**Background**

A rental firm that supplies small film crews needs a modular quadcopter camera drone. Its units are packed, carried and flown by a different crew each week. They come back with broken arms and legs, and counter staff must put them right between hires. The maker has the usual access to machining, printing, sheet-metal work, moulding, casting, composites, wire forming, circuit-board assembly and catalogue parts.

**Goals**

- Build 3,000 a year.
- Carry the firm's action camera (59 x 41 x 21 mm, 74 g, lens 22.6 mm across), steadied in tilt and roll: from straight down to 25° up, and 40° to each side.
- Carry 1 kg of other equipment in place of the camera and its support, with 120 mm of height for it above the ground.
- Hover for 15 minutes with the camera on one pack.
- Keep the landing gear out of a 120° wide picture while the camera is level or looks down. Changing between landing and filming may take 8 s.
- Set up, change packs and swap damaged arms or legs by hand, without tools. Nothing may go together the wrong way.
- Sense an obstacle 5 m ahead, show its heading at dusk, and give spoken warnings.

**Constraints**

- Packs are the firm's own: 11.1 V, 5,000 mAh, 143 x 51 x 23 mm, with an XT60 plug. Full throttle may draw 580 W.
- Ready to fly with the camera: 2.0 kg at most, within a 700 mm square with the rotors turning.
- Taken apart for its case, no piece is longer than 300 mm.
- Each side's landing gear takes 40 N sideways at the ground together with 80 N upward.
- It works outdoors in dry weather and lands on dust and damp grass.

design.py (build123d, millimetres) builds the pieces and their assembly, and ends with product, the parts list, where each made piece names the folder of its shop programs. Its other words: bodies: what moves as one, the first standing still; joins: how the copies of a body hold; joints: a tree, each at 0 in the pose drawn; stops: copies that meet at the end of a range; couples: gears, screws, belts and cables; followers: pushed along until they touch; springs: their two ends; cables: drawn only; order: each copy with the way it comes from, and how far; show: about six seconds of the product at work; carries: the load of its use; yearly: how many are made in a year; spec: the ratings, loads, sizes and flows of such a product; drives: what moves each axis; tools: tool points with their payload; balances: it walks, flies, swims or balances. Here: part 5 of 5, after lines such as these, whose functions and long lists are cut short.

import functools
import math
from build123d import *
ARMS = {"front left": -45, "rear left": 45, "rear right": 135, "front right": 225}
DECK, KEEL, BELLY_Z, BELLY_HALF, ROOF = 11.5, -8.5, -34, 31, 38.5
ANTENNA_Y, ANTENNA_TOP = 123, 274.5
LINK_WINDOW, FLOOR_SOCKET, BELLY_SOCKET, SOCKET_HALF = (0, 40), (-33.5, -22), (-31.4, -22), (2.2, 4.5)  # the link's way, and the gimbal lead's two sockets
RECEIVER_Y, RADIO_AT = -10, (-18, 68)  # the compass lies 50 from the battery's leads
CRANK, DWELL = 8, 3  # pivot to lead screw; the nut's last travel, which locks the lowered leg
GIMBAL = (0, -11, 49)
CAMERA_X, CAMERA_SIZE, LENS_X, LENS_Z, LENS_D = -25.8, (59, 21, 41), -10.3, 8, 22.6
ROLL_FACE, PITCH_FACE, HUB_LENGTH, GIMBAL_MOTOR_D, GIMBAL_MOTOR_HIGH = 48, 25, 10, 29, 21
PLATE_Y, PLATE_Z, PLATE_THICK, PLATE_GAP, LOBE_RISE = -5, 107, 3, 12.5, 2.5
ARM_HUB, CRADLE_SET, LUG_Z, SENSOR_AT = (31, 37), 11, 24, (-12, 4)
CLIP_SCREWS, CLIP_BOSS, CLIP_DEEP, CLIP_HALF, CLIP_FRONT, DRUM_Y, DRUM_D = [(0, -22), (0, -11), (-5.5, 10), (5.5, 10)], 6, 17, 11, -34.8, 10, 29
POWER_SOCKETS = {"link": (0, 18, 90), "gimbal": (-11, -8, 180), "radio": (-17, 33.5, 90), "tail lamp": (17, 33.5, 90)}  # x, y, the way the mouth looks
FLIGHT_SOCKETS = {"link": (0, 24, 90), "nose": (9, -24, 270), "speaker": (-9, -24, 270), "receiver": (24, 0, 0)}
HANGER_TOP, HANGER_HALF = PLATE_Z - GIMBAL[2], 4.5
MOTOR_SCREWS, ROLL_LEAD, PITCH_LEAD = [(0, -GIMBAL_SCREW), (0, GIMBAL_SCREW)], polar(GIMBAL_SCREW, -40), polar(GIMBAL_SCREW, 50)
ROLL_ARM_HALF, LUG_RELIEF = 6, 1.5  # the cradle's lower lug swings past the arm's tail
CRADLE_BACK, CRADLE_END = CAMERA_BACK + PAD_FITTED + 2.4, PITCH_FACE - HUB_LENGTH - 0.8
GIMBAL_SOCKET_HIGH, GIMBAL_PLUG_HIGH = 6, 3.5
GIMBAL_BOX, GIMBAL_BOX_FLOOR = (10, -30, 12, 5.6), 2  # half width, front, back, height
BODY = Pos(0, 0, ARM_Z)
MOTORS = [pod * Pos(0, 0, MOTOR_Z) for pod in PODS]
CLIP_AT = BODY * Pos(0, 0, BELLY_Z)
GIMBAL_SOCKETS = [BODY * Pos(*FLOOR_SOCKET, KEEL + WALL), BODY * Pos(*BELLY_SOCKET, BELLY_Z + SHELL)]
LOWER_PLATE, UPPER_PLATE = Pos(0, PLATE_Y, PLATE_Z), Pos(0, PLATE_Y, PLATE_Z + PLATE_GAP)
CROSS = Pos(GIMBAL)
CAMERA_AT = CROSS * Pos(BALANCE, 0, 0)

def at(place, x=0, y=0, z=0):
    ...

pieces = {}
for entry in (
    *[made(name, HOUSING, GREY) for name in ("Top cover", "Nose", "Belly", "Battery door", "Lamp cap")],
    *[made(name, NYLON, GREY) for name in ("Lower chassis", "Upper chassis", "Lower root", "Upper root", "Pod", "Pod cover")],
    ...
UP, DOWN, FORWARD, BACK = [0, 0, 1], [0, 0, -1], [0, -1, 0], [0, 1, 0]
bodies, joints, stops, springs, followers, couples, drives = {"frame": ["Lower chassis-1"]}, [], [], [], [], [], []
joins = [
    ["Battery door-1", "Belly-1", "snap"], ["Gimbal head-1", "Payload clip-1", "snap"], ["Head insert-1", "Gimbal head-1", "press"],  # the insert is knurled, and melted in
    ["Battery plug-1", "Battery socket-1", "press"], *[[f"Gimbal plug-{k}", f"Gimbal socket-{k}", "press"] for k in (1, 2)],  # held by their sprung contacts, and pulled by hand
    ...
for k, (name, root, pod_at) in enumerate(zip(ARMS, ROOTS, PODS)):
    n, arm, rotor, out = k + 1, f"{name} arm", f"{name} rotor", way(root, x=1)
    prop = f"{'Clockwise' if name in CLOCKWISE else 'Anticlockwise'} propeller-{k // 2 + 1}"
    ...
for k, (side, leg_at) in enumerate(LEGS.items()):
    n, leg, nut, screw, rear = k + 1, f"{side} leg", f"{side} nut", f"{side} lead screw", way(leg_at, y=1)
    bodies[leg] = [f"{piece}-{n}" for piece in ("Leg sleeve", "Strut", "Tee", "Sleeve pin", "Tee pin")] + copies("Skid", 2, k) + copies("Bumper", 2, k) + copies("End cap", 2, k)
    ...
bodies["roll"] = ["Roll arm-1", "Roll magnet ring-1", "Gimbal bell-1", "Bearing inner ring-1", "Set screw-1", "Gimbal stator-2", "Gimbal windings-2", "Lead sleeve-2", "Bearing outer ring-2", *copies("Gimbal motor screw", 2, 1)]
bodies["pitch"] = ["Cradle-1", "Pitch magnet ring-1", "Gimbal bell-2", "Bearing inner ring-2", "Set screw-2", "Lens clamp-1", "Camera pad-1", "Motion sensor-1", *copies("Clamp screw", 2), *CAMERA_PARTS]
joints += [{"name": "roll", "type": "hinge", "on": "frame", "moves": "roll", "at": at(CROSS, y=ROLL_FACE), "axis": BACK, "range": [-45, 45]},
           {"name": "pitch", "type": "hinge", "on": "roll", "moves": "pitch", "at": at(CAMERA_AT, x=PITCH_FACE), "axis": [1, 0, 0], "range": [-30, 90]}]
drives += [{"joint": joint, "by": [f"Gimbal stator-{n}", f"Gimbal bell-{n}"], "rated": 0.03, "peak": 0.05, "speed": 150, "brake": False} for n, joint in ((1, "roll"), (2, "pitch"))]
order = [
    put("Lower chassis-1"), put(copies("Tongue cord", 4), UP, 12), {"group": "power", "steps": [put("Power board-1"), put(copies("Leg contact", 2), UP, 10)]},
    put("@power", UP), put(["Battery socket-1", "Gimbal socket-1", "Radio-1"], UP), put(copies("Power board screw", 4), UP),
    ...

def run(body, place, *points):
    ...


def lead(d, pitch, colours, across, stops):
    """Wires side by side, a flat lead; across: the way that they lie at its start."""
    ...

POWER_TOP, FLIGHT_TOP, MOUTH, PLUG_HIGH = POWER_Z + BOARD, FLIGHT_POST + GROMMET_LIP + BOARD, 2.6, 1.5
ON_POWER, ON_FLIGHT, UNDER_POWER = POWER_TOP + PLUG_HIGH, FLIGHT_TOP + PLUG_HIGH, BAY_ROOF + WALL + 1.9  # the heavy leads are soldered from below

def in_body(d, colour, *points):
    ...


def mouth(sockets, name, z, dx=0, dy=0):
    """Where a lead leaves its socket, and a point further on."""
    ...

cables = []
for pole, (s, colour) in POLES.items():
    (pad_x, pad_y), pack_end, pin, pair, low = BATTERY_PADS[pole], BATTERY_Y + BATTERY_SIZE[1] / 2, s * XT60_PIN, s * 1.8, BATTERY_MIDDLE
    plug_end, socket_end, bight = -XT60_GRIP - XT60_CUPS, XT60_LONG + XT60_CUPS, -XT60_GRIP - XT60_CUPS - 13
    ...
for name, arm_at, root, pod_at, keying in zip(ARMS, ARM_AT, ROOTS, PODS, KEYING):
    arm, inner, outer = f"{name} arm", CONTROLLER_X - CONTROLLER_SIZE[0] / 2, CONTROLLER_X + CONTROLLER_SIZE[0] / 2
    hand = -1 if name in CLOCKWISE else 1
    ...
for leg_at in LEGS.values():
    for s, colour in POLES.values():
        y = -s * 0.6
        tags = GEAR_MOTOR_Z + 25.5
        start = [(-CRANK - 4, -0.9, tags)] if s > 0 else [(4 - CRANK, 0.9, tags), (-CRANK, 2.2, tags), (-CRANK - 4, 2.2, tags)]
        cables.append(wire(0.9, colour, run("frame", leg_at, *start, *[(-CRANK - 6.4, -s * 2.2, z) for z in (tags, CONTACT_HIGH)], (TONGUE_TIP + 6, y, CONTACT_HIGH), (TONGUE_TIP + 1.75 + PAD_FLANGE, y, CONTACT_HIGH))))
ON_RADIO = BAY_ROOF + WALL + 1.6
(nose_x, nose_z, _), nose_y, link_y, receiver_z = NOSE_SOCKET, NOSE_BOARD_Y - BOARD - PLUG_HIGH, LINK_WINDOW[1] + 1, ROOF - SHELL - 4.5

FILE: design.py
SUPPLY, DOUBLED, SIGNALS, ALONG, ABEAM = ["red", "black"], ["red", "red", "black", "black"], ["white", "yellow", "green", "blue"], (0, 1, 0), (1, 0, 0)
for colours, across, points in (
    (DOUBLED + 4 * SIGNALS, ABEAM, [mouth(POWER_SOCKETS, "link", ON_POWER)[0], (0, link_y, ON_POWER), (0, link_y, ON_FLIGHT), mouth(FLIGHT_SOCKETS, "link", ON_FLIGHT)[0]]),
    (SUPPLY + SIGNALS[:3], ABEAM, [*mouth(FLIGHT_SOCKETS, "nose", ON_FLIGHT), (nose_x, -54, 16.5), (nose_x, nose_y, 16.5), (nose_x, nose_y, nose_z + MOUTH)]),
    (SUPPLY + SIGNALS, ALONG, [*mouth(FLIGHT_SOCKETS, "receiver", ON_FLIGHT), (30, RECEIVER_Y + 9, receiver_z), (14, RECEIVER_Y + 9, receiver_z)]),
    (SUPPLY + SIGNALS[:2], ABEAM, [*mouth(POWER_SOCKETS, "radio", ON_POWER), (RADIO_AT[0], RADIO_AT[1] - 17, -0.5), (RADIO_AT[0], RADIO_AT[1] - 11, ON_RADIO)]),
):
    cables += lead(0.8, 1, colours, across, run("frame", BODY, *points))
cables.append(in_body(1.2, "black", (-15, RADIO_AT[1] + 11, ON_RADIO), (-15, 90, 3.4), (18, 92, 3.4), (17, 106, 2), (8, ANTENNA_Y, -1.5), (0, ANTENNA_Y, -1.5), (0, ANTENNA_Y, DECK - 8)))
box_side, box_z, PLUG_END = -GIMBAL_BOX[0], PLATE_THICK + GIMBAL_BOX[3] / 2, -GIMBAL_SOCKET_HIGH - GIMBAL_PLUG_HIGH


def gimbal_lead(count, d, stops):
    return lead(d, d, ["black"] * count, ALONG, stops)


def down_the_hanger(k):
    """From the controller, through the plate's window and flat along the hanger's far side."""
    y, x = 2.4 * k - 4.3, -HANGER_HALF - 1
    return run("frame", LOWER_PLATE, (box_side, y, box_z), (-14, y, box_z), (-14, y, -2), (x, y, -5)) + run("frame", CROSS, (x, y + PLATE_Y - GIMBAL[1], 43 + 1.3 * k), (x, 30 + 2.4 * k, 29.5 + 1.7 * k))


def along_the_roll_arm(k):
    """A bight of 26 from the hanger, where 20 is the most that the roll asks, then along the arm's top."""
    top = ROLL_ARM_HALF + 1.2 + 2 * k
    return run("frame", CROSS, (-5.5, 33.5 - 2.4 * k, 24), (-15, 34, 19.5 - 2 * k)) + run("roll", CAMERA_AT, (-12, 34, top + 2.5), (-3, 34, top + 1), (9, 34, top), (18, 22, top))


(roll_z, roll_x), (pitch_y, pitch_z) = ROLL_LEAD, PITCH_LEAD
HUB_TACK, CRADLE_TACK = (18, -5.5, 7.6), (8.3, 3.5, 6.2)  # the sensor's lead crosses close to the pitch axis: a bight of 24 between these, where the pitch asks 17 at most
cables += [
    *gimbal_lead(5, 0.6, run("frame", BODY, mouth(POWER_SOCKETS, "gimbal", ON_POWER)[0], (-17, -8, ON_POWER), (-23, -10, 6), (*FLOOR_SOCKET, 6)) + run("frame", GIMBAL_SOCKETS[0], (0, 0, 1))),
    *lead(0.6, 0.6, ["black"] * 5, ABEAM, run("frame", GIMBAL_SOCKETS[0], (0, 0, PLUG_END), (0, 0, PLUG_END - 3), (1.5, 14, PLUG_END - 3))  # its slack lies behind the battery's rail
          + run("frame", GIMBAL_SOCKETS[1], (0.6, 14, 7), (0, 0, 7), (0, 0, 1))),
    *gimbal_lead(5, 0.6, run("frame", GIMBAL_SOCKETS[1], (0, 0, PLUG_END), (0, 0, -23), (7, 4, -23), (8, 7, -16), (13.4, 7, -16))  # slack to unplug it, and for the dampers
                 + run("frame", LOWER_PLATE, (-18, -10, box_z), (box_side, -10, box_z))),
    *gimbal_lead(3, 0.6, down_the_hanger(2) + run("frame", CROSS, (roll_x, 38, roll_z + 2), (roll_x, 43, roll_z), (roll_x, ROLL_FACE, roll_z))),
    *gimbal_lead(3, 0.6, down_the_hanger(1) + along_the_roll_arm(0) + run("roll", CAMERA_AT, (18, pitch_y, pitch_z), (PITCH_FACE, pitch_y, pitch_z))),
    *gimbal_lead(4, 0.5, down_the_hanger(0) + along_the_roll_arm(1) + run("roll", CAMERA_AT, (17.5, 8, 11), (18, 0, 9.6), HUB_TACK, (15, -11.3, 10.3))
                 + run("pitch", CAMERA_AT, (9.3, -1, 14.3), (8.3, 0, 6.6), CRADLE_TACK, (8.3, 6.8, 7), (9, 7, 15.5), (9, CRADLE_BACK + 2.4, 15.5), (0, CRADLE_BACK + 2, SENSOR_AT[1]), (SENSOR_AT[0] + 8, CRADLE_BACK + 1.1, SENSOR_AT[1]))),
]

rotors = [f"{name} rotor" for name in ARMS]
product = {
    "name": "Modular camera quadcopter", "yearly": 3000, "balances": True,
    "pieces": pieces, "bodies": bodies, "joins": joins, "joints": joints, "stops": stops, "springs": springs, "followers": followers, "couples": couples, "drives": drives, "cables": cables, "order": order,
    "tools": [{"on": "Cradle-1", "at": at(CAMERA_AT, CAMERA_X), "payload_kg": 0}, {"on": "Payload clip-1", "at": at(CLIP_AT, 0, -15, -CLIP_DEEP), "payload_kg": 1}],
    "carries": [{"on": ["Payload clip-1"], "newtons": 10}],
    "show": [
        {"light": True, "seconds": 0.4},
        {"move": dict.fromkeys(rotors, 720), "seconds": 0.8},
        {"move": {**dict.fromkeys(rotors, 2880), "left nut": 2 * CRANK + DWELL, "right nut": 2 * CRANK + DWELL}, "seconds": 1.5, "steady": True},
        {"move": {**dict.fromkeys(rotors, 4320), "pitch": 80, "roll": 20}, "seconds": 1, "steady": True},
        {"move": {**dict.fromkeys(rotors, 5760), "pitch": -20, "roll": -20}, "seconds": 1, "steady": True},
        {"move": {**dict.fromkeys(rotors, 7920), "pitch": 0, "roll": 0, "left nut": 0, "right nut": 0}, "seconds": 1.5, "steady": True},
    ],
    "spec": {"grams": 1660,
             "volts": 11.1, "watts": 580, "run_hours": 0.237,  # watts at full throttle; hours hovering, on 234 W
             "loads": [{"on": "Motor base-1", "newtons": 7.8, "way": UP, "at": at(MOTORS[0])}]},  # a rotor's full thrust
}
